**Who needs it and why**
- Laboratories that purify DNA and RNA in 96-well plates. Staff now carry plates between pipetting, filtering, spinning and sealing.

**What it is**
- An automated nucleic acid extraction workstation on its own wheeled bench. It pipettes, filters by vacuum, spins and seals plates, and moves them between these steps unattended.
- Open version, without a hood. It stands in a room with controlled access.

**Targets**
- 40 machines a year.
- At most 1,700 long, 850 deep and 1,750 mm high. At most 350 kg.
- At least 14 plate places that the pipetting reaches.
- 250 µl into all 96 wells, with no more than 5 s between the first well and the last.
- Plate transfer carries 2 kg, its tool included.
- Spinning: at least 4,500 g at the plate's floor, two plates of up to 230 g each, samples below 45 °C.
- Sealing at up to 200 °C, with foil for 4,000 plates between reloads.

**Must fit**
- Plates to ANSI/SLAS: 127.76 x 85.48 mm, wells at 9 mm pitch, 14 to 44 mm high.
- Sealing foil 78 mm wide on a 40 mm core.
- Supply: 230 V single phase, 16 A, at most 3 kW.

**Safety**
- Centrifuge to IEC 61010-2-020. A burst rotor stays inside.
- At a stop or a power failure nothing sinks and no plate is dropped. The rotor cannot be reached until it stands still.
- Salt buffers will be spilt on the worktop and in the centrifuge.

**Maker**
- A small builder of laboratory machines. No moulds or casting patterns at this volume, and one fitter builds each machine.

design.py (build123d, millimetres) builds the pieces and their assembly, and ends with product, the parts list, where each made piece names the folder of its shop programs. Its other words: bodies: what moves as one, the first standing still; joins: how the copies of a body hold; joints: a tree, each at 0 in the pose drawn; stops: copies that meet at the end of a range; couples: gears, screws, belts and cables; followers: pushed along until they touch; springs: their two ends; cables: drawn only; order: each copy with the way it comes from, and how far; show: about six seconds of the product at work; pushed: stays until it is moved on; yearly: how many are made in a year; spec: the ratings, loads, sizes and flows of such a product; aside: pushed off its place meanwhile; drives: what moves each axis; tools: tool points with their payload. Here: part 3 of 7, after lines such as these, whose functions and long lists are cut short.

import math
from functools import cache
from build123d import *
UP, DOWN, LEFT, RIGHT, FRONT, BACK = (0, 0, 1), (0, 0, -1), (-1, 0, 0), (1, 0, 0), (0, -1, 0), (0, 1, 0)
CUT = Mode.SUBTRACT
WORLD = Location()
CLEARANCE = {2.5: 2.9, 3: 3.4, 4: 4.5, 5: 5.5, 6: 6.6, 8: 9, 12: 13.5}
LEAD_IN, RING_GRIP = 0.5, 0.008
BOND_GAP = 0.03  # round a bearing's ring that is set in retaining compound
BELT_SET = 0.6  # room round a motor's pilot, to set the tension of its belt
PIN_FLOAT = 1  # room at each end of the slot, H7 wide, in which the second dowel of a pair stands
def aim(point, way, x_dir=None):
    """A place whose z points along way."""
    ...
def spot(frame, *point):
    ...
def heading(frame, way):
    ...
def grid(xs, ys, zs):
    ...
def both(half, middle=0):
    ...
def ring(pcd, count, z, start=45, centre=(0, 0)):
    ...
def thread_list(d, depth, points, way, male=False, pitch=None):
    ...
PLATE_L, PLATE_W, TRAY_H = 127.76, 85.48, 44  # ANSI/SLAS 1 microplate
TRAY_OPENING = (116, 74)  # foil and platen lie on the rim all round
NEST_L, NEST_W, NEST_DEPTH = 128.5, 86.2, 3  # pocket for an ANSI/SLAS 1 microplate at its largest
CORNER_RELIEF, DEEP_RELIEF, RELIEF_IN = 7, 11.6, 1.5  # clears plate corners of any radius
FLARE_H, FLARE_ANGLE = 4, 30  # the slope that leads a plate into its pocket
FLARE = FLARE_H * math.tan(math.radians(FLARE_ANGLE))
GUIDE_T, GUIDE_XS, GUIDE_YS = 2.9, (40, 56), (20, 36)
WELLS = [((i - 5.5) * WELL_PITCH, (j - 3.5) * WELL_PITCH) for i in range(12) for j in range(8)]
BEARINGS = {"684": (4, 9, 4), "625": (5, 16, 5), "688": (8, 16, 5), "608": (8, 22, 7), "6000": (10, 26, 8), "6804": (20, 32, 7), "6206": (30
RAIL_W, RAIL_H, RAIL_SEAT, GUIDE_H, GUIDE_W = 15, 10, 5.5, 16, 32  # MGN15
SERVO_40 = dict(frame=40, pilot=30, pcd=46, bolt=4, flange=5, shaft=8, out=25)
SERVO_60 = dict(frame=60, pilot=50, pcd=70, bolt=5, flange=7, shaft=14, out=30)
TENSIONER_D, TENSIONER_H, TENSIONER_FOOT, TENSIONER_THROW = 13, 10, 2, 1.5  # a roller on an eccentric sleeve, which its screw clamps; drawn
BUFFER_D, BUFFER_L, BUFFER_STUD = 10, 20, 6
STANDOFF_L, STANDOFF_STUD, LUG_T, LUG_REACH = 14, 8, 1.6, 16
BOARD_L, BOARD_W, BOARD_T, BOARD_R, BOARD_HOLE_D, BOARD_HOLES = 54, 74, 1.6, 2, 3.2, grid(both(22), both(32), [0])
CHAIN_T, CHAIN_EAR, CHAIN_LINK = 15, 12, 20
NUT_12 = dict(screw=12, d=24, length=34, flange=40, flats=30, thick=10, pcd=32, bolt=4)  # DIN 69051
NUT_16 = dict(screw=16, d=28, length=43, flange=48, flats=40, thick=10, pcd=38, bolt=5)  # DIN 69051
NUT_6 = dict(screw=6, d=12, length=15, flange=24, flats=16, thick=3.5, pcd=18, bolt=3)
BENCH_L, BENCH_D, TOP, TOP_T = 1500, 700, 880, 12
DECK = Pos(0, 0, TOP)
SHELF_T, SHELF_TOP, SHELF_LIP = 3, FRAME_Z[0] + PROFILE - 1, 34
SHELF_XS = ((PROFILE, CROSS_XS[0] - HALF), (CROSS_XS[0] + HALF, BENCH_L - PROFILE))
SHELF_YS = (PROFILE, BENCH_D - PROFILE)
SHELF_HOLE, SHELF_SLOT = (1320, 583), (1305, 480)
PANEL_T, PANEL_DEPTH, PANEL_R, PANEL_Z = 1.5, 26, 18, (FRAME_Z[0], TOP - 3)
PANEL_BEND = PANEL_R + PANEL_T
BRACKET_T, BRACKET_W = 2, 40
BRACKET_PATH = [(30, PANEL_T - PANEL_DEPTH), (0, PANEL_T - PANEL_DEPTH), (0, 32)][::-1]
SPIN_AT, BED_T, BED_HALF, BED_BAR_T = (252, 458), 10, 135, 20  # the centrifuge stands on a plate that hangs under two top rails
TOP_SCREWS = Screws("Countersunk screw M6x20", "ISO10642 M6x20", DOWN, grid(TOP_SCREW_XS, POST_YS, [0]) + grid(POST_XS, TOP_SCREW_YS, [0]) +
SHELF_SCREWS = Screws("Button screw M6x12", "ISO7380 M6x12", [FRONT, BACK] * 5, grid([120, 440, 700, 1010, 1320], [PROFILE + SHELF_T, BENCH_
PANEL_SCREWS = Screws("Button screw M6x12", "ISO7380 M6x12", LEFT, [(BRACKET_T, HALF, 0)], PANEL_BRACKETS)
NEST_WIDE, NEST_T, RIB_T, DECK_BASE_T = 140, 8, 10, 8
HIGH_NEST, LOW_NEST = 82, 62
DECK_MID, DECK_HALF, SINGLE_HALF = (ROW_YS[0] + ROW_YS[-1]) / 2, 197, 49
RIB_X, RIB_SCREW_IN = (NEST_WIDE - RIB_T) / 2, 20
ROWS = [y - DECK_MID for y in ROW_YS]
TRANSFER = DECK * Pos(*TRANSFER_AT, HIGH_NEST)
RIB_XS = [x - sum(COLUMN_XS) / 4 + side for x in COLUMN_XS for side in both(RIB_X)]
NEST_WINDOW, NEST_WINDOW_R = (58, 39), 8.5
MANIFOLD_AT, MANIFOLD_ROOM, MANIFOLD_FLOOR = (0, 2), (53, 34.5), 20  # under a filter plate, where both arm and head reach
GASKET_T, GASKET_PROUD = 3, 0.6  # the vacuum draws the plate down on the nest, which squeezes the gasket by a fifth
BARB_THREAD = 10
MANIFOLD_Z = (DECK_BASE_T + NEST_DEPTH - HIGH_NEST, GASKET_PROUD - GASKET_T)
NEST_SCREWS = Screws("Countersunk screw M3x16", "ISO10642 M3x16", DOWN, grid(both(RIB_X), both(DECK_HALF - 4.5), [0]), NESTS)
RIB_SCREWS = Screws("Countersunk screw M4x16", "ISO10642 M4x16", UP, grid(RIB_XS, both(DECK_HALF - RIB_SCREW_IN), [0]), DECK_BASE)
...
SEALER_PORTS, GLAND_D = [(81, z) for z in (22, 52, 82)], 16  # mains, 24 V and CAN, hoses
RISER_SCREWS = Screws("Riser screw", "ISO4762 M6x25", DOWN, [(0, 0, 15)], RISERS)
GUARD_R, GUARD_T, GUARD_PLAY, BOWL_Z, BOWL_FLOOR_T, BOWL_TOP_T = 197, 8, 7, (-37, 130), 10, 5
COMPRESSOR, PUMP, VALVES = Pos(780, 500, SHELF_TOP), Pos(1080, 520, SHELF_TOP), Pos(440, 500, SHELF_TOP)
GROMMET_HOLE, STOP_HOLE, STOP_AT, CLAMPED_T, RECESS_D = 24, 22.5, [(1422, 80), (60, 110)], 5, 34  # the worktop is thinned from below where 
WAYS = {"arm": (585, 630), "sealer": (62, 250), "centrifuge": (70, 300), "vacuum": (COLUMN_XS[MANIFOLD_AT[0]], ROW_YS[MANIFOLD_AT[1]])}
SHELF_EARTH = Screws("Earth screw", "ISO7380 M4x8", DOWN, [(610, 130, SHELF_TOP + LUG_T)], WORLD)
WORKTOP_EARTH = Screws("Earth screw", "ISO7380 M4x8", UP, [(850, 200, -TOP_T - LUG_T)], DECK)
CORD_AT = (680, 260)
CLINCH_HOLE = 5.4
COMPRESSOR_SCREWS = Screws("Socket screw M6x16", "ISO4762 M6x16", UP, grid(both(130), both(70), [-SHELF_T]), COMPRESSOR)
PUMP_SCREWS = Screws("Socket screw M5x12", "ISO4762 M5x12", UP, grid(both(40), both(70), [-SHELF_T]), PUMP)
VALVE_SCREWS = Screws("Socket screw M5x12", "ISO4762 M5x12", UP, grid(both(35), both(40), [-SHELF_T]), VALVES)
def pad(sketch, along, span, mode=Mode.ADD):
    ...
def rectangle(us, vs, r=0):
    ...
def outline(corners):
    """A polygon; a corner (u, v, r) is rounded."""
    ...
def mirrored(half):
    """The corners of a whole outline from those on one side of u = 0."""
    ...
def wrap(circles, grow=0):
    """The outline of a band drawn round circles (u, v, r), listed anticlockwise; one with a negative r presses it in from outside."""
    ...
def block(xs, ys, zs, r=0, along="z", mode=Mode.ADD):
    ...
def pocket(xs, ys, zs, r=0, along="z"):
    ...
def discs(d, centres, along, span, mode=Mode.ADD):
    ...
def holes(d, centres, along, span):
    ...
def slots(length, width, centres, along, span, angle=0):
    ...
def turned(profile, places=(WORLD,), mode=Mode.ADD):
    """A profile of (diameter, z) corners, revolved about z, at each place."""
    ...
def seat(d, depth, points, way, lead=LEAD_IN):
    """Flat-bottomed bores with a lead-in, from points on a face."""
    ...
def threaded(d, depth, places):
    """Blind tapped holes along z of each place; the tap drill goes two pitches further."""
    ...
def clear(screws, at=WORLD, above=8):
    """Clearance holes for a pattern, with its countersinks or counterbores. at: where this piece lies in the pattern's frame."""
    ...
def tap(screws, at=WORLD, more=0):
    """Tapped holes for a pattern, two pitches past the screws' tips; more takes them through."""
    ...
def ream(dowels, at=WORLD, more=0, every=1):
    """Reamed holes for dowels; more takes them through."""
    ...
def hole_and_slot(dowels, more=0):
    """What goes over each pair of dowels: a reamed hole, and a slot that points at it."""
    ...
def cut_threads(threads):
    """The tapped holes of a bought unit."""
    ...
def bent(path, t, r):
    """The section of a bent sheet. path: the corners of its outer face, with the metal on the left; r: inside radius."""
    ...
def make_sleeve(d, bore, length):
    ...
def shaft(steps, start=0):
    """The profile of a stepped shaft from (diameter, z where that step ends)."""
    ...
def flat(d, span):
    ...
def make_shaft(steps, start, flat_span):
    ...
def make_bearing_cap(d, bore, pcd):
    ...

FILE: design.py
def make_worktop():
    with BuildPart() as part:
        block((0, BENCH_L), (0, BENCH_D), (-TOP_T, 0), r=3)
        clear(TOP_SCREWS)
        clear(TRANSFER_FEET, TRANSFER.inverse() * DECK)
        for screws in (DECK_SCREWS, PORTAL_SCREWS, CLAMP_SCREWS, ARM_BOLTS, RISER_SCREWS, WORKTOP_EARTH):
            holes(screws.d, [spot(place, 0, 0, 0) for place in screws.places()], "z", (-TOP_T, 0))
        holes(DOWEL_D, [spot(PORTAL, *p) for p in PORTAL_DOWELS], "z", (-TOP_T, 0))
        holes(2 * (GUARD_R + GUARD_PLAY), [SPIN_AT], "z", (-TOP_T, 0))
        holes(GROMMET_HOLE, WAYS.values(), "z", (-TOP_T, 0))
        holes(STOP_HOLE, STOP_AT, "z", (-TOP_T, 0))
        holes(RECESS_D, [*STOP_AT, *WAYS.values()], "z", (-TOP_T, -CLAMPED_T))
    return part.part


def shelf(xs):
    """A tray with four lips turned down."""
    low, inset = SHELF_TOP - SHELF_LIP, 3 * SHELF_T
    lips = lambda span: bent([(span[1], low), (span[1], SHELF_TOP), (span[0], SHELF_TOP), (span[0], low)], SHELF_T, SHELF_T)
    pad(lips(SHELF_YS), "x", (xs[0] + inset, xs[1] - inset))
    pad(lips((xs[0] + 1, xs[1] - 1)), "y", (SHELF_YS[0] + inset, SHELF_YS[1] - inset))
    clear(SHELF_SCREWS)


def make_left_shelf():
    with BuildPart() as part:
        shelf(SHELF_XS[0])
        clear(VALVE_SCREWS, VALVES.inverse())
    return part.part


def make_right_shelf():
    with BuildPart() as part:
        shelf(SHELF_XS[1])
        holes(50, [SHELF_HOLE], "z", both(SHELF_T, SHELF_TOP))
        holes(GLAND_D + 0.2, [CORD_AT], "z", both(SHELF_T, SHELF_TOP))
        holes(CLINCH_HOLE, SHELF_EARTH.points, "z", both(SHELF_T, SHELF_TOP))
        slots(120, 14, [SHELF_SLOT], "z", both(SHELF_T, SHELF_TOP))
        for screws in (COMPRESSOR_SCREWS, PUMP_SCREWS):
            clear(screws, screws.frames[0].inverse())
    return part.part


def make_front_panel():
    y, (low, high), inset = -PANEL_DEPTH, PANEL_Z, PANEL_BEND + 2
    with BuildPart() as part:
        pad(bent([(0, 0), (0, y), (BENCH_L, y), (BENCH_L, 0)], PANEL_T, PANEL_R), "z", (low, high - inset))
        pad(bent([(0, high), (y, high), (y, high - 2 * inset)], PANEL_T, PANEL_R), "x", (inset, BENCH_L - inset))
    return part.part


def make_panel_corner():
    """Closes the panel's upper corner. The corner of the frame is at the origin; the same piece serves both ends."""
    inset = PANEL_BEND + 2
    with BuildPart() as part:
        block((0, 3 * inset), (-PANEL_DEPTH, 2 * inset), (-3 * inset, 0))
        fillet([e for e in part.edges() if sum(abs(v) < 0.01 for v in e.center() - Vector(0, -PANEL_DEPTH, 0)) == 2], PANEL_BEND)
        block((0, inset), (-PANEL_DEPTH, 0), (-inset, 0), mode=Mode.INTERSECT)
        pad(outline([(PANEL_T + 0.1, 0), (PANEL_T + 0.1, PANEL_T + 0.1 - PANEL_DEPTH, PANEL_R), (inset, PANEL_T + 0.1 - PANEL_DEPTH), (inset, 0)]), "z", (-inset - 10, -inset))
        pad(outline([(0, -PANEL_T - 0.1), (PANEL_T + 0.1 - PANEL_DEPTH, -PANEL_T - 0.1, PANEL_R), (PANEL_T + 0.1 - PANEL_DEPTH, -inset), (0, -inset)]), "x", (inset, inset + 10))
    return part.part


def make_panel_bracket():
    with BuildPart() as part:
        pad(bent(BRACKET_PATH, BRACKET_T, BRACKET_T), "z", both(BRACKET_W / 2))
        clear(PANEL_SCREWS)
    return part.part


# ================================================================ deck
def make_deck_base():
    with BuildPart() as part:
        block((RIB_XS[0] - RIB_T / 2, RIB_XS[-1] + RIB_T / 2), both(DECK_HALF), (0, DECK_BASE_T), r=2)
        for left, right in zip(RIB_XS[::2], RIB_XS[1::2]):
            pocket((left + 15, right - 15), both(DECK_HALF - 33), (0, DECK_BASE_T), r=10)
        clear(RIB_SCREWS)
        clear(DECK_SCREWS)
    return part.part


def make_rib(top):
    """Stands on the deck base, under one edge of a nest plate."""
    high = top - NEST_T
    with BuildPart() as part:
        block(both(RIB_T / 2), both(DECK_HALF), (DECK_BASE_T, high))
        for y in both(100):
            pocket(both(RIB_T), both(34, y), (DECK_BASE_T + 10, high - 14), r=6, along="x")
        tap(RIB_SCREWS, Pos(RIB_XS[0], 0, 0))
        tap(NEST_SCREWS, Pos(RIB_X, 0, -top))
    return part.part


def make_high_rib():
    return make_rib(HIGH_NEST)


def make_low_rib():
    return make_rib(LOW_NEST)


def flare(x, y, top):
    """Slopes the upper part of a plate pocket's four walls."""
    slope = lambda middle, half: outline([(middle + u, z) for u, z in mirrored([(half, top - FLARE_H), (half + FLARE, top)])])
    pad(slope(y, NEST_W / 2), "x", both(NEST_L / 2, x), CUT)
    pad(slope(x, NEST_L / 2), "y", both(NEST_W / 2, y), CUT)


def plate_pocket(x, y, span, relief=CORNER_RELIEF):
    pocket(both(NEST_L / 2, x), both(NEST_W / 2, y), span)
    holes(relief, grid(both(NEST_L / 2 - RELIEF_IN, x), both(NEST_W / 2 - RELIEF_IN, y), [0]), "z", span)
    flare(x, y, span[1])


def nest_pockets(rows):
    """Pockets in the face z = 0, each with two sloped guides at every corner."""
    with BuildSketch() as guides:
        with Locations(*grid(both(sum(GUIDE_XS) / 2), [side for y in rows for side in both((NEST_W + GUIDE_T) / 2, y)], [0])):
            Rectangle(GUIDE_XS[1] - GUIDE_XS[0], GUIDE_T)
        with Locations(*grid(both((NEST_L + GUIDE_T) / 2), [side for y in rows for side in both(sum(GUIDE_YS) / 2, y)], [0])):
            Rectangle(GUIDE_T, GUIDE_YS[1] - GUIDE_YS[0])
    pad(guides.sketch, "z", (0, FLARE_H))
    for y in rows:
        plate_pocket(0, y, (-NEST_DEPTH, FLARE_H))


def make_nest_plate():
    with BuildPart() as part:
        block(both(NEST_WIDE / 2), both(DECK_HALF), (-NEST_T, 0), r=2)
        nest_pockets(ROWS)
        for y in ROWS:
            pocket(both(NEST_WINDOW[0]), both(NEST_WINDOW[1], y), (-NEST_T, 0), r=NEST_WINDOW_R)
        clear(NEST_SCREWS)
    return part.part


def make_transfer_nest():
    with BuildPart() as part:
        block(both(NEST_WIDE / 2), both(SINGLE_HALF), (-NEST_T, 0), r=4)
        nest_pockets([0])
        pocket(both(42), both(30), (-NEST_T, 0), r=10)
        clear(TRANSFER_SCREWS)
    return part.part


def make_pillar(d, length, depth=16):
    """Round, tapped M4 at both ends."""
    with BuildPart() as part:
        turned([(0, 0), (d - 1, 0), (d, 0.5), (d, length - 0.5), (d - 1, length), (0, length)])
        threaded(4, depth, [WORLD, aim((0, 0, length), DOWN)])
    return part.part


def make_transfer_leg():
    return make_pillar(12, HIGH_NEST - NEST_T)


def microplate(high):
    block(both(PLATE_L / 2), both(PLATE_W / 2), (0, high), r=3.2)


@cache
def make_tray():
    with BuildPart() as part:
        microplate(TRAY_H)
        pocket(both(TRAY_OPENING[0] / 2), both(TRAY_OPENING[1] / 2), (3, TRAY_H), r=2)
    return part.part


def make_filter_plate():
    with BuildPart() as part:
        microplate(36)
        with BuildSketch(Plane.XY.offset(36)):
            with Locations(*WELLS):
                Rectangle(7.6, 7.6)
        extrude(amount=-32, mode=CUT)
        holes(1.5, WELLS, "z", (0, 4))
    return part.part


def manifold_neck(span):
    block(both(NEST_WINDOW[0] - 0.2), both(NEST_WINDOW[1] - 0.2), span, r=NEST_WINDOW_R)
    pocket(both(MANIFOLD_ROOM[0]), both(MANIFOLD_ROOM[1]), (MANIFOLD_Z[0] + MANIFOLD_FLOOR, span[1]), r=6.5)


def make_manifold():
    """Vacuum box between deck base and nest plate; its neck rises through the nest's window."""
    with BuildPart() as part:
        block(both(NEST_WINDOW[0] + 1), both(NEST_W / 2), (MANIFOLD_Z[0], NEST_DEPTH - NEST_T - 0.1), r=4)
        manifold_neck(MANIFOLD_Z)
        holes(10, [(0, 0)], "z", MANIFOLD_Z)
    return part.part


def make_manifold_gasket():
    with BuildPart() as part:
        manifold_neck((MANIFOLD_Z[1], GASKET_PROUD))
    return part.part


def make_hose_barb(length=MANIFOLD_FLOOR):
    with BuildPart() as part:
        turned([(4, length), (BARB_THREAD, length), (BARB_THREAD, 0), (14, 0), (14, -5), (6, -5), (6, -14), (7, -14), (5.5, -20), (4, -20)])
    return part.part


# ================================================================ portal and X module
def make_portal_foot():
    with BuildPart() as part:
        block((0, PORTAL_L), PORTAL_YS, (-PORTAL_H, PORTAL_FOOT - PORTAL_H))
        clear(UPRIGHT_FEET)
        clear(PORTAL_SCREWS)
        ream(FOOT_DOWELS, more=3)
        holes(DOWEL_D, PORTAL_DOWELS[:1], "z", (-PORTAL_H, PORTAL_FOOT - PORTAL_H))
        slots(DOWEL_D + 2 * PIN_FLOAT, DOWEL_D, PORTAL_DOWELS[1:], "z", (-PORTAL_H, PORTAL_FOOT - PORTAL_H))
    return part.part


def upright(k):
    block((0, PORTAL_T), PORTAL_YS, (PORTAL_FOOT - PORTAL_H, -PORTAL_T))
    for screws in (UPRIGHT_FEET, UPRIGHT_HEADS, X_TRAY_SCREWS):
        tap(screws, Pos(UPRIGHT_XS[k], 0, 0))
    for dowels in (FOOT_DOWELS, PLATE_DOWELS):
        ream(dowels)


def make_upright():
    with BuildPart() as part:
        upright(2)
    return part.part


def make_motor_upright():
    with BuildPart() as part:
        upright(4)
        seat(SERVO_60["pilot"] + BELT_SET, PORTAL_T, [(0, 0, X_MOTOR_Z)], RIGHT)
        tap(X_MOTOR_SCREWS, X_MOTOR.inverse() * PORTAL * Pos(UPRIGHT_XS[-1], 0, 0), more=5)
    return part.part


def make_portal_plate():
    with BuildPart() as part:
        block((0, PORTAL_L), PORTAL_YS, (-PORTAL_T, 0))
        clear(UPRIGHT_HEADS)
        ream(PLATE_DOWELS)
        ream(X_DOWELS)
        tap(CHANNEL_SCREWS, more=5)
        tap(X_END_SCREWS, more=5)
        tap(X_HOUSING_SCREWS)
    return part.part


def x_channel_section():
    edge, (wide, high) = -X_RAIL_Y - RAIL_W / 2, X_RAIL_EDGE
    with BuildSketch() as sketch:
        add(outline(mirrored([(X_HALF, 0), (X_HALF, X_WALL), (X_HALF - 3, X_WALL), (X_HALF - 3, X_FLOOR)])))
        add(rectangle((edge - wide, edge), (X_FLOOR, X_FLOOR + high)))
    return sketch.sketch


def make_x_channel():
    with BuildPart() as part:
        pad(x_channel_section(), "x", X_ENDS)
        clear(CHANNEL_SCREWS)
        tap(X_RAIL_SCREWS, more=3)
        hole_and_slot(X_DOWELS, more=2)
        holes(CLEARANCE[3], X_LIP_HOLES, "y", (-X_HALF, 3 - X_HALF))
    return part.part


def x_end_block(xs, buffers):
    block(xs, both(X_HALF), (0, X_BLOCK_H))
    clear(X_END_SCREWS, above=X_BLOCK_H)
    tap(X_COVER_SCREWS)
    hole_and_slot(X_DOWELS)
    threaded(4, BUFFER_STUD + 1.5, [buffer * Rot(180, 0, 0) for buffer in buffers])


def make_x_tail_block():
    with BuildPart() as part:
        x_end_block((0, X_ENDS[0]), X_BUFFERS[:2])
        seat(BEARINGS["6000"][1], 11, [(X_ENDS[0], 0, X_AXIS_Z)], LEFT)  # H7, greased: the tail bearing floats in it
    return part.part


def make_x_drive_block():
    with BuildPart() as part:
        x_end_block((X_ENDS[1], PORTAL_L), X_BUFFERS[2:])
        seat(26 - RING_GRIP, 16, [(PORTAL_L, 0, X_AXIS_Z)], LEFT)
        holes(21, [(0, X_AXIS_Z)], "x", (X_ENDS[1], PORTAL_L))
        tap(X_CAP_SCREWS)
    return part.part


def make_x_bearing_cap():
    return make_bearing_cap(44, 21, 36)


def make_x_cover():
    with BuildPart() as part:
        block((0, PORTAL_L), both(X_COVER[0]), (X_BLOCK_H, X_BLOCK_H + X_COVER[1]), r=2)
        clear(X_COVER_SCREWS)
    return part.part

def make_x_slider():
    ear, keel = both(4.5, X_EAR_Y), 12.5
    with BuildPart() as part:
        pad(outline(mirrored([(keel, X_AXIS_Z - 20), (keel, X_DECK), (46, X_DECK), (46, X_WALL + 1), (ear[1], X_WALL + 1), (ear[1], X_EAR_TOP), (ear[0], X_EAR_TOP), (ear[0], X_BLOCK_H - 2)])), "x", X_SLIDER)
        pad(outline(mirrored([(X_BOSS[1], X_SLIDER[0]), (X_BOSS[1], X_BOSS[0]), (keel, X_BOSS[0], 3.5), (keel, X_SLIDER[1])])).moved(Rot(0, 0, -90)), "z", (X_AXIS_Z - 20, X_DECK))
        seat(NUT_16["d"], 35, [(X_SLIDER[0], 0, X_AXIS_Z)], RIGHT)
        holes(18, [(0, X_AXIS_Z)], "x", X_SLIDER)
        clear(X_BLOCK_SCREWS, above=X_BLOCK_H)
        tap(X_NUT_SCREWS)
        tap(ADAPTER_SCREWS, BRIDGE_IN_PORTAL.inverse())
        ream(ADAPTER_DOWELS, BRIDGE_IN_PORTAL.inverse())
    return part.part


def make_x_screw():
    steps = [(10, X_BEARINGS[0] + 8), (14, X_ENDS[0] + 2), (16, X_ENDS[1] - 2), (14, X_BEARINGS[1]), (10, X_BELT_X), (8, X_BELT_X + 13)]
    return make_shaft(steps, X_BEARINGS[0] - 1, (X_BELT_X, X_BELT_X + 13))


def housing(us, vs, span, along, r, screws):
    """A cap 2.5 thick, open at the start of its span, with a well for each screw."""
    pad(rectangle(us, vs, r), along, span)
    axis = {"x": Axis.X, "y": Axis.Y, "z": Axis.Z}[along]
    chamfer(faces().sort_by(axis)[-1].edges(), 2)
    pad(rectangle((us[0] + 2.5, us[1] - 2.5), (vs[0] + 2.5, vs[1] - 2.5), r - 2), along, (span[0], span[1] - 3), CUT)
    discs(11, [[v for v, name in zip(p, "xyz") if name != along] for p in screws.points], along, (span[0], span[1] - 2.5))
    clear(screws, above=span[1] - span[0])


def make_x_housing():
    deep, half, (low, high) = X_HOUSING
    with BuildPart() as part:
        side = lambda wall: outline([(PORTAL_L, low + wall), (PORTAL_L + deep - 12 - wall / 2, low + wall), (PORTAL_L + deep - wall, low + 12 + wall / 2), (PORTAL_L + deep - wall, high - 12 - wall / 2), (PORTAL_L + deep - 12 - wall / 2, high - wall), (PORTAL_L, high - wall)])
        pad(side(0), "y", both(half))
        pad(side(2.5), "y", both(half - 2.5), CUT)
        discs(14, [p[1:] for p in X_HOUSING_SCREWS.points], "x", (PORTAL_L, PORTAL_L + deep - 1))
        clear(X_HOUSING_SCREWS, above=deep)
    return part.part


def make_x_tray():
    y = PORTAL_YS[1]
    with BuildPart() as part:
        pad(bent([(y, X_TRAY_Z + 30), (y, X_TRAY_Z - 2), (y + 44, X_TRAY_Z - 2)], 2, 2), "x", (X_CHAIN_AT[0] - X_CHAIN["fixed"] - 20, X_CHAIN_AT[0] + 20))
        clear(X_TRAY_SCREWS)
        clear(X_CHAIN_SCREWS, above=1)
    return part.part


def make_x_hanger():
    y, top = X_CHAIN_AT[1] - WIDE_CHAIN_W / 2 - 6, X_EAR_TOP + FOOT_T
    with BuildPart() as part:
        pad(bent([(18, top), (y, top), (y, X_HANGER_Z), (y + 48, X_HANGER_Z)], 2, 2), "x", both(24, X_CHAIN_ENDS.points[0][0]))
        clear(HANGER_SCREWS, BRIDGE_IN_PORTAL.inverse())
        clear(X_CHAIN_ENDS, above=1)
    return part.part


# ================================================================ front rail
def make_clamp():
    half, wide, thick = CLAMP_FLANGE
    with BuildPart() as part:
        block(both(half), both(wide), (0, thick), r=2)
        block(both(CLAMP_BODY), both(wide), (thick, CLAMP_H))
        seat(FRONT_POST_D, CLAMP_H, [(0, 0, CLAMP_H)], DOWN)
        clear(CLAMP_SCREWS)
        slots(2 * (CLAMP_H - SLIT_END), SLIT_W, [(0, CLAMP_H)], "x", (-CLAMP_BODY, 0), 90)
        for x, y, z in PINCH_SCREWS.points:
            holes(7.5, [(x, z)], "y", (-wide, y))
            holes(CLEARANCE[4], [(x, z)], "y", (y, 0))
            holes(4, [(x, z)], "y", (0, wide))
    return part.part


def make_front_post():
    with BuildPart() as part:
        turned([(0, 0), (FRONT_POST_D - 2, 0), (FRONT_POST_D, 1), (FRONT_POST_D, BEAM_Z[0] - 1), (FRONT_POST_D - 2, BEAM_Z[0]), (0, BEAM_Z[0])])
    return part.part


def make_front_beam():
    with BuildPart() as part:
        block(BEAM_XS, both(BEAM_HALF), BEAM_Z)
        tap(FRONT_RAIL_SCREWS)
        for clamp in CLAMPS[2:]:
            tap(BEAM_SCREWS, clamp.inverse() * FRONT_RAIL)
    return part.part


# ================================================================ bridge
def make_adapter():
    with BuildPart() as part:
        block((-165, FLANGE_W), both(55, PORTAL_Y), (-FOOT_T, 0), r=3)
        clear(ADAPTER_SCREWS)
        tap(BRIDGE_SCREWS, more=3)
        tap(HEEL_SCREWS, more=3)
        tap(HANGER_SCREWS, more=3)
        for dowels in (ADAPTER_DOWELS, BEAM_DOWELS):
            hole_and_slot(dowels, more=3)
    return part.part


def make_front_foot():
    with BuildPart() as part:
        block((-83, FLANGE_W), (8, 62), (-FOOT_T, 0), r=2)
        clear(FRONT_BLOCK_SCREWS)
        tap(BRIDGE_SCREWS, more=3)
        tap(HEEL_SCREWS, more=3)
        hole_and_slot(FRONT_DOWELS, more=3)
    return part.part


def bridge_section():
    return [(-HEEL_W, 0), (FLANGE_W, 0), (FLANGE_W, WEB_T), (WEB_T, WEB_T), (WEB_T, WEB_H), (0, WEB_H), (0, HEEL_H), (-HEEL_W, HEEL_H)]


def make_bridge_beam():
    with BuildPart() as part:
        pad(outline(bridge_section()), "y", BRIDGE_YS)
        clear(BRIDGE_SCREWS)
        clear(HEEL_SCREWS)
        clear(Y_STAGE_SCREWS)
        tap(GUSSET_SCREWS)
        tap(Y_TRAY_SCREWS)
        threaded(4, 8, [aim(p, LEFT) for p in WEB_HOLES])
        for dowels in (BEAM_DOWELS, FRONT_DOWELS):
            ream(dowels)
    return part.part


def make_gusset():
    with BuildPart() as part:
        pad(outline([(0, 0), (FLANGE_W, 0), (FLANGE_W, WEB_T), (WEB_T, WEB_H), (0, WEB_H)]), "y", (0, GUSSET_T))
        centres = [(x, z) for x, _, z in GUSSET_SCREWS.points[:2]]
        holes(CLEARANCE[4], centres, "y", (0, GUSSET_T))
    return part.part


def stage_threads(stage):
    return thread_list(4, 8, stage_feet(stage), BACK) + thread_list(4, 12, stage_face(stage), DOWN)


def stage_room(stage):
    return (stage["at"] + stage["range"][0] - stage["slider"] / 2, stage["at"] + stage["range"][1] + stage["slider"] / 2)


def make_stage_rail(stage):
    """U rail with its end blocks and cover: base on y = 0, drive end up."""
    length = stage["length"]
    with BuildPart() as part:
        block(both(STAGE_HALF), (0, STAGE_BODY), (0, length))
        pocket(both(22), (8, STAGE_BODY), stage_room(stage))
        pocket(both(STAGE_HALF), (30, STAGE_BODY), stage_room(stage))
        block(both(22), (STAGE_BODY, STAGE_BODY + 2), (0, length))
        turned(shaft([(8.1, length - 30.1), (16.5, length - 13.9), (8.1, length)], 3), [Pos(0, STAGE_AXIS, 0)], CUT)
        cut_threads(stage_threads(stage))
    return part.part


def make_stage_slider(stage):
    span = both(stage["slider"] / 2)
    with BuildPart() as part:
        pad(outline(mirrored([(21.95, 8.05), (21.95, 30.05), (33, 30.05), (33, STAGE_TOP), (23, STAGE_TOP), (23, STAGE_BODY - 1)])), "z", span)
        holes(12.1, [(0, STAGE_AXIS)], "z", span)
        cut_threads(thread_list(4, 10, stage_ears(stage, at=0), FRONT))
    return part.part


def make_stage_screw(stage):
    (start, end), length = stage_room(stage), stage["length"]
    return make_shaft([(8, start + 0.1), (12, end - 0.1), (8, length - 30), (16, length - 14), (8, length + STAGE_OUT)], 4, (length + 4, length + STAGE_OUT))


def make_y_motor_plate():
    xs, zs, _ = Y_HOUSING
    span = (Y_END, Y_END + MOTOR_PLATE_T)
    with BuildPart() as part:
        block(xs, span, zs, r=4, along="y")
        seat(SERVO_60["pilot"] + BELT_SET, MOTOR_PLATE_T, [(Y_MOTOR_AT[0], Y_END, Y_MOTOR_AT[1])], BACK)
        holes(12, [(-STAGE_AXIS, Y_STAGE_Z)], "y", span)
        clear(Y_PLATE_SCREWS)
        tap(Y_MOTOR_SCREWS, more=5)
        tap(Y_HOUSING_SCREWS, more=5)
        tap(BRIDGE_EARTH, BRIDGE_EARTH_AT.inverse(), more=5)
    return part.part


def make_y_housing():
    xs, zs, deep = Y_HOUSING
    with BuildPart() as part:
        housing(xs, zs, (Y_END + MOTOR_PLATE_T, Y_END + MOTOR_PLATE_T + deep), "y", 4, Y_HOUSING_SCREWS)
    return part.part


def make_y_tray():
    with BuildPart() as part:
        block((0, 2 * Y_CHAIN_AT[0] + 2), (Y_CHAIN_AT[1] - 10, BRIDGE_YS[1]), (WEB_H, TRAY_TOP), r=2)
        clear(Y_TRAY_SCREWS)
        clear(Y_CHAIN_SCREWS)
    return part.part


def make_y_carriage():
    with BuildPart() as part:
        block((Z_BASE_X, -STAGE_TOP), both(CARRIAGE_HALF, HEAD_Y), CARRIAGE_Z)
        clear(CARRIAGE_SCREWS)
        clear(Z_STAGE_SCREWS)
        tap(ARM_BRACKET_SCREWS)
    return part.part


def make_y_chain_bracket():
    top, right = CARRIAGE_Z[1], Y_CHAIN_AT[0] + WIDE_CHAIN_W / 2
    with BuildPart() as part:
        block((Z_BASE_X + 0.5, -STAGE_TOP), (132, 190), (top, top + 8))
        block((Z_BASE_X + 0.5, 0), (132, 138), (top, Y_SHELF_Z + 8))
        block((-12, 0), (132, 190), (top + 8, Y_SHELF_Z))
        block((-12, right), (Y_CHAIN_AT[1] + 8, 190), (Y_SHELF_Z - 5, Y_SHELF_Z))
        block((1, right + 1), (Y_CHAIN_AT[1] + 8, Y_CHAIN_AT[1] + Y_CHAIN["moving"] + CHAIN_EAR), (Y_SHELF_Z - 5, Y_SHELF_Z))
        clear(ARM_BRACKET_SCREWS, above=1)
        clear(Y_CHAIN_ENDS, above=1)
    return part.part


def make_z_motor_plate():
    xs, ys, _ = Z_HOUSING
    span, tab = (CARRIAGE_Z[1], CARRIAGE_Z[1] + MOTOR_PLATE_T), Z_CHAIN_AT[1] - 12
    with BuildPart() as part:
        pad(outline([(xs[0], ys[0], 4), (Z_TAB_X, ys[0], 2.5), (Z_TAB_X, tab), (Z_TAB_X + 8, tab), (Z_TAB_X + 8, ys[0], 2.5), (xs[1], ys[0], 4), (xs[1], ys[1], 4), (xs[0], ys[1], 4)]), "z", span)
        seat(SERVO_40["pilot"] + BELT_SET, MOTOR_PLATE_T, [(Z_MOTOR_X, HEAD_Y, span[0])], UP)
        holes(12, [(Z_BASE_X - STAGE_AXIS, HEAD_Y)], "z", span)
        clear(Z_PLATE_SCREWS)
        tap(Z_MOTOR_SCREWS, more=5)
        tap(Z_HOUSING_SCREWS, more=5)
        tap(Z_TONGUE_SCREW)
        holes(CLEARANCE[3], [p[1:] for p in Z_CHAIN_SCREWS.points], "x", (Z_TAB_X, Z_TAB_X + 8))
    return part.part


def make_z_socket():
    """On the front of the Z motor, in its frame."""
    half = SERVO_40["frame"] / 2
    with BuildPart() as part:
        block((-half - Z_SOCKET_T, -half), both(10), Z_SOCKET_Z, r=2)
    return part.part


def make_z_housing():
    xs, ys, deep = Z_HOUSING
    with BuildPart() as part:
        housing(xs, ys, (CARRIAGE_Z[1] + MOTOR_PLATE_T, CARRIAGE_Z[1] + MOTOR_PLATE_T + deep), "z", 4, Z_HOUSING_SCREWS)
        holes(14, [(Z_TAB_X + 6, CARRIAGE_Z[1] + 42)], "y", (ys[0], ys[0] + 3))  # both holes pass the leads with their M8 plugs
        holes(16, [(HEAD_Y + 5, CARRIAGE_Z[1] + 42)], "x", (xs[1] - 3, xs[1]))
        block(both(6, Z_TONGUE_SCREW.points[0][0]), (ys[0] - Z_TONGUE_T, ys[0]), (CARRIAGE_Z[1] + 2, CARRIAGE_Z[1] + MOTOR_PLATE_T + 6))
        clear(Z_TONGUE_SCREW)
    return part.part


def make_head_bracket():
    x, _, z = spot(BRIDGE_IN_HEAD, Z_SLIDER_X, 0, Z_SLIDER_Z)
    low, high = HEAD_SPACER["z"]
    with BuildPart() as part:
        block((x - 8, x), both(STAGE_EAR + 5), (low, z + Z_STAGE["slider"] / 2), r=3, along="x")
        block((BACK_XS[1], x - 8), both(HEAD_SPACER["half"]), (low, high), r=3, along="x")
        clear(HEAD_BRACKET_SCREWS, BRIDGE_IN_HEAD.inverse(), above=1)
        tap(BACK_SCREWS)
        ream(HEAD_DOWELS)
    return part.part


# ================================================================ pipetting head
def make_back_plate():
    with BuildPart() as part:
        block(BACK_XS, both(HOOD_HALF), (0, HOOD_HIGH))
        clear(BACK_SCREWS)
        hole_and_slot(HEAD_DOWELS, more=2)
        clear(CORE_SCREWS)
        clear(Z_CHAIN_ENDS)
        holes(12, [(-42, 214)], "x", BACK_XS)
    return part.part


def make_cylinder_block():
    with BuildPart() as part:
        block(both(BLOCK_HALF[0]), both(BLOCK_HALF[1]), (-BLOCK_H, 0), r=2)
        turned([(0, 0), (SEAL_D, 0), (SEAL_D, -SEAL_H), (BARREL_D, -SEAL_H), (BARREL_D, CONE_IN - BLOCK_H), (CONE_D, CONE_IN - BLOCK_H), (CONE_D, -BLOCK_H), (0, -BLOCK_H)], [Pos(w) for w in WELLS], CUT)
        turned([(0, 0), (6.5, 0), (6.5, SPRING_SEAT), (BARREL_D, SPRING_SEAT), (BARREL_D, -BLOCK_H), (0, -BLOCK_H)], [Pos(p) for p in EJECTOR_RODS], CUT)
        tap(BLOCK_SCREWS)
    return part.part


def head_plate(z):
    block((HOOD_XS[0] + HOOD_WALL, HOOD_XS[1]), both(HOOD_HALF - HOOD_WALL - 0.3), (z, z + HEAD_PLATE_T), r=3)
    clear(HEAD_PILLAR_SCREWS)
    tap(CORE_SCREWS)
    tap(HOOD_SCREWS)


def make_seal_plate():
    with BuildPart() as part:
        head_plate(0)
        holes(4.5, WELLS, "z", (0, HEAD_PLATE_T))
        holes(6.2, EJECTOR_RODS, "z", (0, HEAD_PLATE_T))
        seat(BEARINGS["684"][1], 4, [(x, y, HEAD_PLATE_T) for x, y in LEAD_SCREWS], DOWN, 0.3)  # H7: the bearings slide in, already pressed on their screws
        holes(6.5, LEAD_SCREWS, "z", (0, HEAD_PLATE_T))
        clear(BLOCK_SCREWS)
    return part.part


def make_bearing_plate():
    with BuildPart() as part:
        head_plate(BEARING_PLATE_Z)
        seat(BEARINGS["625"][1] + BOND_GAP, 5, [(x, y, BEARING_PLATE_Z) for x, y in LEAD_SCREWS], UP, 0.3)
        holes(11, LEAD_SCREWS, "z", (BEARING_PLATE_Z, HEAD_TOP))
        holes(4, [(0, 0), *((0, y) for y in STOOL_YS)], "z", (BEARING_PLATE_Z, HEAD_TOP))
        holes(3, LOW_TENSIONER_SCREW.points + HIGH_TENSIONER_SCREW.points, "z", (BEARING_PLATE_Z, HEAD_TOP))
    return part.part


def make_capture_plate():
    with BuildPart() as part:
        block(both(PISTON_PLATE_HALF[0]), both(PISTON_PLATE_HALF[1]), CAPTURE_Z, r=3)
        holes(BARREL_D, WELLS, "z", CAPTURE_Z)
        holes(7, LEAD_SCREWS, "z", CAPTURE_Z)
        clear(CAPTURE_SCREWS)
    return part.part


def make_piston_plate():
    with BuildPart() as part:
        block(both(PISTON_PLATE_HALF[0]), both(PISTON_PLATE_HALF[1]), PISTON_PLATE_Z, r=3)
        holes(PISTON_HEAD[0] + 0.5, WELLS, "z", (PISTON_PLATE_Z[0], PISTON_PLATE_Z[0] + PISTON_HEAD[1] + 0.02))
        seat(NUT_6["d"], 12, [(x, y, PISTON_PLATE_Z[1]) for x, y in LEAD_SCREWS], DOWN, 0.3)
        tap(CAPTURE_SCREWS, more=4)
        tap(LEAD_NUT_SCREWS, more=5)
    return part.part


def make_piston():
    with BuildPart() as part:
        turned([(0, PISTON_TIP), (PISTON_D - 1, PISTON_TIP), (PISTON_D, PISTON_TIP + 1.5), (PISTON_D, CAPTURE_Z[1]), (PISTON_HEAD[0], CAPTURE_Z[1]), (PISTON_HEAD[0], CAPTURE_Z[1] + PISTON_HEAD[1]), (0, CAPTURE_Z[1] + PISTON_HEAD[1])])
    return part.part

def make_tip_cone():
    low, high = both(TIP_GROOVE_W / 2, TIP_RING_Z)
    with BuildPart() as part:
        turned([(CONE_BORE, -CONE_OUT), *CONE_SIDE, (CONE_BORE, CONE_IN)])
        turned([(TIP_RING[0], low), (CONE_D, low), (CONE_D, high), (TIP_RING[0], high)], mode=CUT)
    return part.part


def make_tip_ring():
    with BuildPart() as part:
        Torus(sum(TIP_RING) / 2, TIP_RING[1] / 2)
    return part.part


def make_ejector_plate():
    span = (-BLOCK_H - EJECTOR_T, -BLOCK_H)
    with BuildPart() as part:
        block(both(BLOCK_HALF[0]), both(BLOCK_HALF[1]), span, r=2)
        holes(5.5, WELLS, "z", span)
        clear(EJECTOR_SCREWS)
    return part.part


def make_ejector_rod():
    with BuildPart() as part:
        turned([(0, -BLOCK_H), (ROD_D, -BLOCK_H), (ROD_D, CAPTURE_Z[0] - ROD_HEAD[1]), (ROD_HEAD[0], CAPTURE_Z[0] - ROD_HEAD[1]), (ROD_HEAD[0], CAPTURE_Z[0]), (0, CAPTURE_Z[0])])
        tap(EJECTOR_SCREWS, Pos(EJECTOR_RODS[0]))
    return part.part


def make_ejector_spring():
    return make_sleeve(SPRING_D, SPRING_D - 2 * SPRING_WIRE, SPRING_L)


def make_lead_screw():
    return make_shaft([(4, HEAD_PLATE_T), (5.4, HEAD_PLATE_T + 1), (6, BEARING_PLATE_Z), (5, PISTON_BELTS[1] + 9)], HEAD_PLATE_T - 5, (PISTON_BELTS[0] - 1, PISTON_BELTS[1] + 9))


def make_head_pillar():
    return make_pillar(10, BEARING_PLATE_Z - HEAD_PLATE_T, 11)


def make_stool_leg():
    return make_sleeve(10, CLEARANCE[4], STOOL_H)


def make_stool_plate():
    span = (HEAD_TOP + STOOL_H, HEAD_TOP + STOOL_H + STOOL_T)
    with BuildPart() as part:
        block(both(22), both(39), span, r=4)
        seat(SERVO_40["pilot"], STOOL_T, [(0, 0, span[1])], DOWN, 0.3)
        clear(STOOL_SCREWS)
        tap(PISTON_MOTOR_SCREWS)
    return part.part


def make_hood():
    def side(wall):
        return outline([(HOOD_XS[0] + wall, 0), (HOOD_XS[1], 0), (HOOD_XS[1], HOOD_HIGH - 1.3 * wall), (HOOD_SLOPE_X + 0.4 * wall, HOOD_LOW - wall, 4), (HOOD_XS[0] + wall, HOOD_LOW - wall, 4 - wall)])

    with BuildPart() as part:
        pad(side(0), "y", both(HOOD_HALF))
        pad(side(HOOD_WALL), "y", both(HOOD_HALF - HOOD_WALL), CUT)
        clear(HOOD_SCREWS)
    return part.part


def make_tips():
    """96 tips in their carrier; the rims lie on z = 0."""
    with BuildPart() as part:
        block(both(57), both(38), (-3, 0), r=3)
        turned([(0, -3), (6, -3), (6, -12), (1.6, -TIP_L), (0, -TIP_L)], [Pos(w) for w in WELLS])
        turned([(0, 0), (TIP_SOCKET, 0), (TIP_SOCKET, -12), (0.8, -TIP_L), (0, -TIP_L)], [Pos(w) for w in WELLS], CUT)
    return part.part


def make_tip_rack():
    """Its deck has a hole for each tip, which places the carrier to 0.15."""
    with BuildPart() as part:
        microplate(RACK_H)
        pocket(both(61), both(40), (0, RACK_H - 3), r=2)
        holes(6.3, WELLS, "z", (RACK_H - 3, RACK_H))
    return part.part


# ================================================================ arm column
def column_section(inset=0):
    (x0, y0, r0), (x1, y1, r1), (x2, y2, r2) = COLUMN_SIDE
    return outline(mirrored([(x0 - inset, y0 + inset, max(r0 - inset, 1)), (x1 - inset, y1, r1 - inset), (x2 - inset, y2 - inset, r2 - inset)]))


def make_pedestal():
    with BuildPart() as part:
        block(both(BASE_HALF), both(BASE_HALF), (0, PEDESTAL_H), r=10)
        pocket(both(BASE_HALF - PEDESTAL_WALL), both(BASE_HALF - PEDESTAL_WALL), (0, PEDESTAL_H), r=10 - PEDESTAL_WALL)
        pocket(BELT_WINDOW[0], (0, BASE_HALF), BELT_WINDOW[1], r=BELT_WINDOW_R, along="y")
        tap(BELT_COVER_SCREWS, more=2)
    return part.part


def make_belt_cover():
    low, high = BELT_WINDOW[1]
    with BuildPart() as part:
        block(both(74), (BASE_HALF, BASE_HALF + BELT_COVER_T), (low - 6, high + 6), r=6, along="y")
        clear(BELT_COVER_SCREWS)
    return part.part


def make_arm_base():
    with BuildPart() as part:
        block(both(BASE_HALF), BASE_YS, (-BASE_T, 0), r=10)
        pad(column_section(COLUMN_WALL + 0.2), "z", (0, SPIGOT_H))
        pocket(both(21), both(21, LIFT_MOTOR_Y), (LIFT_MOTOR_Z, SPIGOT_H), r=4.5)
        seat(SERVO_40["pilot"] + BELT_SET, BASE_T + LIFT_MOTOR_Z, [(0, LIFT_MOTOR_Y, LIFT_MOTOR_Z)], DOWN, 0.3)
        seat(22 - RING_GRIP, 14, [(0, LIFT_Y, -BASE_T)], UP)
        holes(18, [(0, LIFT_Y)], "z", (-BASE_T, SPIGOT_H))
        holes(ARM_WAY_D, [ARM_WAY], "z", (-BASE_T, SPIGOT_H))
        clear(ARM_BOLTS, above=0.1)
        clear(SPINE_FEET)
        tap(LIFT_MOTOR_SCREWS, more=2)
        for screws in (LIFT_CAP_SCREWS, COLUMN_SCREWS, STRIP_SCREWS):
            tap(screws)
    return part.part


def make_spine():
    with BuildPart() as part:
        block(both(SPINE_HALF), SPINE_YS, (SPIGOT_H, COLUMN_H - TOP_PLATE_T))
        pocket(SPINE_SLOT[0], SPINE_YS, SPINE_SLOT[1], r=6, along="y")
        for screws in (SPINE_FEET, SPINE_HEADS, LIFT_RAIL_SCREWS, CHAIN_PLATE_SCREWS):
            tap(screws)
        for place in LIFT_STOPS:
            tap(LIFT_STOP_SCREWS, place.inverse())
        threaded(3, STANDOFF_STUD + 1, [LIFT_BOARD * aim(p, DOWN) for p in BOARD_HOLES])
    return part.part


def make_lift_stop():
    """An angle on the spine, whose nose carries a buffer."""
    tip = LIFT_PLATE_YS[0] - SPINE_YS[0]
    with BuildPart() as part:
        pad(outline([(0, 0), (tip, 0), (tip, -LIFT_STOP_NOSE), (-LIFT_STOP_FOOT, -LIFT_STOP_NOSE, 5), (-LIFT_STOP_FOOT, -LIFT_STOP_H), (0, -LIFT_STOP_H)]), "x", both(LIFT_STOP_HALF))
        threaded(4, BUFFER_STUD + 1.5, [LIFT_BUFFER_AT * Rot(180, 0, 0)])
        clear(LIFT_STOP_SCREWS)
    return part.part


def make_column_top():
    low = COLUMN_H - TOP_PLATE_T
    with BuildPart() as part:
        pad(column_section(COLUMN_WALL + 0.2), "z", (low, COLUMN_H))
        seat(22 - RING_GRIP, 9, [(0, LIFT_Y, low)], UP)
        holes(18, [(0, LIFT_Y)], "z", (low, COLUMN_H))
        clear(SPINE_HEADS)
        tap(CAP_SCREWS, more=6)
        for screws in (COLUMN_SCREWS, STRIP_SCREWS):
            tap(screws)
    return part.part


def column_shell_section():
    with BuildSketch() as sketch:
        add(column_section())
        add(column_section(COLUMN_WALL), mode=CUT)
        add(rectangle(both(SLOT_XS[1]), both(5, COLUMN_FRONT)), mode=CUT)
    return sketch.sketch


def make_column():
    with BuildPart() as part:
        pad(column_shell_section(), "z", (0, COLUMN_H))
        pocket((50, 70), PORT_YS, PORT_ZS, r=PORT_R, along="x")
        clear(COLUMN_SCREWS, above=1)
    return part.part


def make_column_strip():
    with BuildPart() as part:
        block(both(SLOT_XS[0]), (COLUMN_FRONT, COLUMN_FRONT + COLUMN_WALL), (0, COLUMN_H))
        clear(STRIP_SCREWS)
    return part.part


def make_column_cap():
    with BuildPart() as part:
        pad(column_section(), "z", (COLUMN_H, COLUMN_H + CAP_H - 8))
        loft([column_section(inset).moved(Pos(0, 0, COLUMN_H + CAP_H - down)) for inset, down in ((0, 8), (0.6, 5), (2.4, 2.3), (5, 0.6), (8, 0))])
        pad(column_section(10), "z", (COLUMN_H, COLUMN_H + CAP_H - 3), CUT)
        discs(12, CAP_SCREWS.points, "z", (COLUMN_H, COLUMN_H + CAP_H - 2))
        clear(CAP_SCREWS, above=CAP_H)
    return part.part


def make_port_panel():
    """Connector panel, sunk in the column's side."""
    ys, zs = (PORT_YS[0] + 0.1, PORT_YS[1] - 0.1), (PORT_ZS[0] + 0.1, PORT_ZS[1] - 0.1)
    with BuildPart() as part:
        block((57, 63.5), ys, zs, r=PORT_R, along="x")
        pocket((60, 64), (ys[0] + 3, ys[1] - 3), (zs[0] + 3, zs[1] - 3), r=3, along="x")
        for y, z, wide, high in ((154, 84, 7, 8), (154, 48, 6, 16), (130, 80, 5, 12), (130, 44, 5, 12)):
            block((60, 63), both(wide, y), both(high, z))
            pocket((58.5, 64), both(wide - 1.5, y), both(high - 1.5, z))
    return part.part


def make_lift_carriage():
    low, high = LIFT_CARRIAGE_Z
    with BuildPart() as part:
        block(both(49), LIFT_PLATE_YS, LIFT_CARRIAGE_Z)
        pad(outline(mirrored([(21, low), (21, low + 11), (16.5, low + 11, 3.5), (16.5, high)])), "y", both(15, LIFT_Y))
        for xs in (HORN_XS, (-HORN_XS[1], -HORN_XS[0])):
            block(xs, (HORN_FRONT, LIFT_PLATE_YS[0]), (HORN_Z, LIFT_CARRIAGE_Z[1]))
        seat(NUT_12["d"], 26, [(0, LIFT_Y, LIFT_CARRIAGE_Z[0])], UP)
        holes(14, [(0, LIFT_Y)], "z", LIFT_CARRIAGE_Z)
        clear(LIFT_BLOCK_SCREWS)
        clear(HORN_SCREWS)
        tap(LIFT_NUT_SCREWS)
        tap(DUCT_SCREWS)
    return part.part


def make_lift_chain_plate():
    with BuildPart() as part:
        block((-SPINE_HALF - CHAIN_PLATE_T, -SPINE_HALF), (SPINE_YS[0] + 3, LIFT_CHAIN_AT[1] + 13), both(12, LIFT_END_ZS[0]), r=3, along="x")
        clear(CHAIN_PLATE_SCREWS)
        clear(LIFT_CHAIN_SCREWS)
    return part.part


def make_lift_duct():
    """Rides on the carriage: it leads the arm's cable through the spine's slot, and carries the chain's moving end."""
    top, ears, rear = LIFT_CARRIAGE_Z[1], both(7, LIFT_END_ZS[1]), SPINE_YS[1] + 1
    with BuildPart() as part:
        block((7.5, DUCT_XS[1]), (LIFT_PLATE_YS[0], DUCT_YS[0] + 2), (top, top + 6))
        block(DUCT_XS, DUCT_YS, (top, DUCT_AT[1] + 6))
        block((DUCT_TAB, DUCT_XS[1]), (rear, rear + 8), (ears[0], top + 4))
        block((DUCT_TAB, DUCT_TAB + 5), (rear, LIFT_CHAIN_AT[1] + 12), ears)
        seat(DUCT_D, DUCT_YS[1] - DUCT_YS[0], [(DUCT_AT[0], DUCT_YS[1], DUCT_AT[1])], FRONT, 1)
        clear(DUCT_SCREWS, above=1)
        clear(LIFT_CHAIN_ENDS, above=1)
    return part.part


def make_lift_screw():
    top = LIFT_BEARINGS[2]
    return make_shaft([(8, -top), (11, 2 - top), (12, -SPIGOT_H), (11, 0), (8, LIFT_BELT + 13)], -top - 8, (LIFT_BELT, LIFT_BELT + 13))


def make_lift_bearing_cap():
    return make_bearing_cap(44, 18, 36)


# ================================================================ links
def shoulder_section(inset=0, rear=COLUMN_FRONT - 1):
    r = LINK_R - inset
    with BuildSketch() as sketch:
        add(rectangle(both(r), (0, rear)))
        Circle(r)
    return sketch.sketch


def make_shoulder():
    low, high = SHOULDER_Z[0], SHOULDER_Z[1] - COVER_T
    with BuildPart() as part:
        pad(shoulder_section(), "z", (low, high))
        pad(shoulder_section(9.5, COLUMN_FRONT), "z", (HORN_Z, high), CUT)
        seat(GEAR_SPIGOT, 3.5, [(0, 0, low)], UP)
        holes(16, [(0, 0)], "z", (low, high))
        clear(SHOULDER_SCREWS, JOINTS[0].inverse() * ARM)
        tap(HORN_SCREWS, more=5)
        tap(SHOULDER_COVER_SCREWS)
    return part.part


def make_shoulder_cover():
    with BuildPart() as part:
        pad(shoulder_section(), "z", (SHOULDER_Z[1] - COVER_T, SHOULDER_Z[1]))
        fillet(part.faces().sort_by(Axis.Z)[-1].edges(), COVER_R)
        clear(SHOULDER_COVER_SCREWS)
    return part.part


def cover_section(inset):
    """A link cover and its recess, about the joint's axis."""
    r = LINK_R - inset
    with BuildSketch() as sketch:
        add(rectangle((0, UPPER_L / 2 + 16 - inset), both(r), 8))
        add(rectangle((0, 20), both(r)))
        Circle(r)
    return sketch.sketch


def link_room(half, nose, reach):
    """A pocket round a joint, flat at its nose."""
    return outline([(nose, -22, 12), (-20, -44, 12), (24, -44, 12), (44, -half, 12), (reach, -half, 9), (reach, half, 9), (44, half, 12), (24, 44, 12), (-20, 44, 12), (nose, 22, 12)])


def make_upper_arm():
    with BuildPart() as room:
        pad(link_room(24, -38.5, JOINT_MOTOR_X + 26), "z", (FLOOR_T, JOINT_PLATE_Z))
        pad(outline([(-38.5, -22, 12), (-20, -44, 12), (LINK_MID, -44, 9), (LINK_MID, 44, 9), (-20, 44, 12), (-38.5, 22, 12)]), "z", (JOINT_PLATE_Z, UPPER_H))
        pad(cover_section(2.8), "z", (UPPER_H - COVER_T, UPPER_H))
        block((LINK_MID - 22, UPPER_L - LINK_MID + 4), both(26), (JOINT_PLATE_Z - 10, UPPER_H), r=8.5)
    with BuildPart() as part:
        pad(wrap([(0, 0, LINK_R), (UPPER_L, 0, LINK_R)]), "z", (0, UPPER_H))
        fillet(part.edges().filter_by(Plane.XY), EDGE_R)
        for place in JOINTS_IN_UPPER:
            add(room.part.moved(place), mode=CUT)
            seat(GEAR_PILOT, FLOOR_T, [spot(place, 0, 0, FLOOR_T)], heading(place, DOWN))
            tap(GEAR_SCREWS, place.inverse())
            tap(LINK_COVER_SCREWS, place.inverse())
            threaded(3, STANDOFF_STUD + 1, [place * aim(p, DOWN) for p in JOINT_STANDOFFS])
    return part.part


def make_link_cover():
    with BuildPart() as part:
        pad(cover_section(3), "z", (UPPER_H - COVER_T, UPPER_H))
        clear(LINK_COVER_SCREWS)
    return part.part


def make_joint_plate():
    span = (JOINT_PLATE_Z, JOINT_PLATE_Z + 3)
    with BuildPart() as part:
        block((JOINT_BOARD_X - 29, JOINT_BOARD_X + 27), both(38), span, r=4)
        holes(JOINT_MOTOR["pilot"] + 0.2, [(JOINT_MOTOR_X, 0)], "z", span)
        slots(5.4, 3.4, JOINT_STANDOFFS, "z", span)
        pocket((JOINT_BOARD_X + 14, JOINT_BOARD_X + 40), both(9), span, r=4)
        clear(JOINT_MOTOR_SCREWS)
    return part.part


OUTPUT_THREADS = thread_list(3, 8, ring(OUTPUT_PCD, 8, -LINK_GAP, 22.5), UP)


def make_circular_spline():
    """The gear's case, with the outer race of its crossed roller bearing."""
    with BuildPart() as part:
        turned([(50.1, 1), (GEAR_PILOT - 0.04, 1), (GEAR_PILOT - 0.04, FLOOR_T), (74, FLOOR_T), (74, FLOOR_T + 7), (54, FLOOR_T + 7), (54, 34), (20.1, 34), (20.1, 28.1), (40.1, 28.1), (40.1, 12.1), (52, 12.1), (52, 7.9), (50.1, 7.9)])
        holes(CLEARANCE[3], GEAR_SCREWS.points, "z", (FLOOR_T, FLOOR_T + 7))
    return part.part


def make_flexspline():
    """The cup, with the output flange and the sleeve that guards the cable."""
    with BuildPart() as part:
        turned([(11, -LINK_GAP - 3), (GEAR_SPIGOT - 0.04, -LINK_GAP - 3), (GEAR_SPIGOT - 0.04, -LINK_GAP), (50, -LINK_GAP), (50, 8), (51.5, 8), (51.5, 12), (40, 12), (40, 28), (38, 28), (38, 12), (13, 12), (13, 48), (11, 48)])
        cut_threads(OUTPUT_THREADS)
    return part.part


def make_wave_generator():
    with BuildPart() as part:
        turned([(14, 12.1), (20, 12.1), (20, 20), (37.9, 20), (37.9, 28), (20, 28), (20, JOINT_BELT_Z + 8), (14, JOINT_BELT_Z + 8)])
        flat(20, (JOINT_BELT_Z - 1, JOINT_BELT_Z + 8))
    return part.part


def make_joint_bush():
    with BuildPart() as part:
        turned([(12, -2.5), (15.9, -2.5), (15.9, 0), (20, 0), (20, 1.5), (12, 1.5, 1)])
    return part.part


def forearm_section(inset=0):
    return wrap([(0, 0, LINK_R - inset), (FORE_L, 0, WRIST_R - inset)])


def make_forearm():
    side = [(-36, 26, 9), (-16, 44, 12), (104, 44, 9), (116, 37, 9), (140, 37, 9), (152, 43, 9), (FORE_L + 14, 41, 12), (FORE_L + 33, 24, 9)]
    with BuildPart() as part:
        pad(forearm_section(), "z", (0, FORE_H))
        fillet(part.faces().sort_by(Axis.Z)[-1].edges(), EDGE_R)
        pad(forearm_section(2), "z", (0, DECK_T), CUT)
        pad(outline([*side, *((x, -y, r) for x, y, r in reversed(side))]), "z", (0, FORE_H - FLOOR_T), CUT)
        seat(GEAR_SPIGOT, 3.5, [(0, 0, FORE_H)], DOWN)
        holes(16, [(0, 0)], "z", (0, FORE_H))
        holes(WRIST_PLUG_D, [(FORE_L, 0)], "z", (0, FORE_H))
        clear(ELBOW_SCREWS, JOINTS[1].inverse() * FORE, above=1)
        tap(WRIST_DECK_SCREWS)
    return part.part


def make_wrist_plug():
    """Hollow, so that its barb gives as it passes the forearm's wall."""
    bore, barb, end = WRIST_PLUG_D - 2, WRIST_PLUG_D + 0.6, -FLOOR_T - 2
    with BuildPart() as part:
        turned([(0, 0), (bore, 0), (bore, end), (WRIST_PLUG_D - 0.6, end), (barb, -FLOOR_T), (WRIST_PLUG_D, -FLOOR_T), (WRIST_PLUG_D, 0), (WRIST_PLUG_D + 3, 0), (WRIST_PLUG_D + 2, 1), (0, 1.2)])
    return part.part


def make_wrist_deck():
    with BuildPart() as part:
        pad(forearm_section(2.2), "z", (0, DECK_T))
        pad(wrap([(IDLER_X, 0, 12), (FORE_L + 4, 0, 27)]), "z", (DECK_T, BOSS_TOP))
        discs(8, SLIP_SCREWS.points, "z", (BOSS_TOP, SLIP_POST[1]))
        discs(10, WRIST_TENSIONER_SCREW.points, "z", (BOSS_TOP, WRIST_BELTS[0] - TENSIONER_FOOT))
        discs(9, WRIST_PLATE_SCREWS.points, "z", (DECK_T, WRIST_PLATE_Z))
        discs(7, WRIST_BOARD_SCREWS.points, "z", (DECK_T, 10))
        seat(32 - RING_GRIP, 14, [(FORE_L, 0, BOSS_TOP)], DOWN)
        holes(28, [(FORE_L, 0)], "z", (0, BOSS_TOP))
        seat(16 - RING_GRIP, 10, [(IDLER_X, 0, BOSS_TOP)], DOWN)
        holes(12, [(IDLER_X, 0)], "z", (DECK_T, BOSS_TOP))
        clear(WRIST_DECK_SCREWS)
        for screws in (WRIST_PLATE_SCREWS, WRIST_BOARD_SCREWS, SLIP_SCREWS, WRIST_TENSIONER_SCREW):
            tap(screws)
    return part.part

def make_wrist_plate():
    span = (WRIST_PLATE_Z, WRIST_PLATE_Z + 3)
    with BuildPart() as part:
        block(both(15, WRIST_MOTOR_X), both(29), span, r=4)
        holes(WRIST_MOTOR["pilot"] + 0.2, [(WRIST_MOTOR_X, 0)], "z", span)
        slots(5.4, 3.4, WRIST_PLATE_SCREWS.points, "z", span)
        clear(WRIST_MOTOR_SCREWS)
    return part.part


def make_wrist_shaft():
    z, top = WRIST_FLANGE_Z, WRIST_BELTS[0] + 8
    with BuildPart() as part:
        turned([(SLIP_D, z - 2), (19.4, z - 2), (19.96, z - 1.5), (19.96, z), (44, z), (44, z + 4), (23, z + 4), (23, 3), (20, 3), (20, WRIST_THREAD[1]), (18, WRIST_THREAD[1]), (18, top - 0.4), (17.2, top), (SLIP_D, top)])
        flat(18, (WRIST_BELTS[0], top))
        tap(FLANGE_SCREWS, HAND.inverse() * WRIST_SHAFT, more=-0.5)
    return part.part


def make_idler_shaft():
    top = WRIST_BELTS[1] + 8
    return make_shaft([(8, BOSS_TOP - 10), (5, top)], DECK_T + 1, (WRIST_BELTS[0], top))


def make_idler_spacer():
    return make_sleeve(8, 5.1, WRIST_BELTS[0] - BOSS_TOP)


def make_slip_stator():
    x, z = SLIP_POST
    with BuildPart() as part:
        turned(shaft([(6, WRIST_BELTS[0] + 8.5), (14, z + 4)], 16))
        pad(wrap([(0, 0, 7), (x - FORE_L, 0, 4)]), "z", (z, z + 2))
        holes(CLEARANCE[3], [(x - FORE_L, 0)], "z", (z, z + 2))
    return part.part
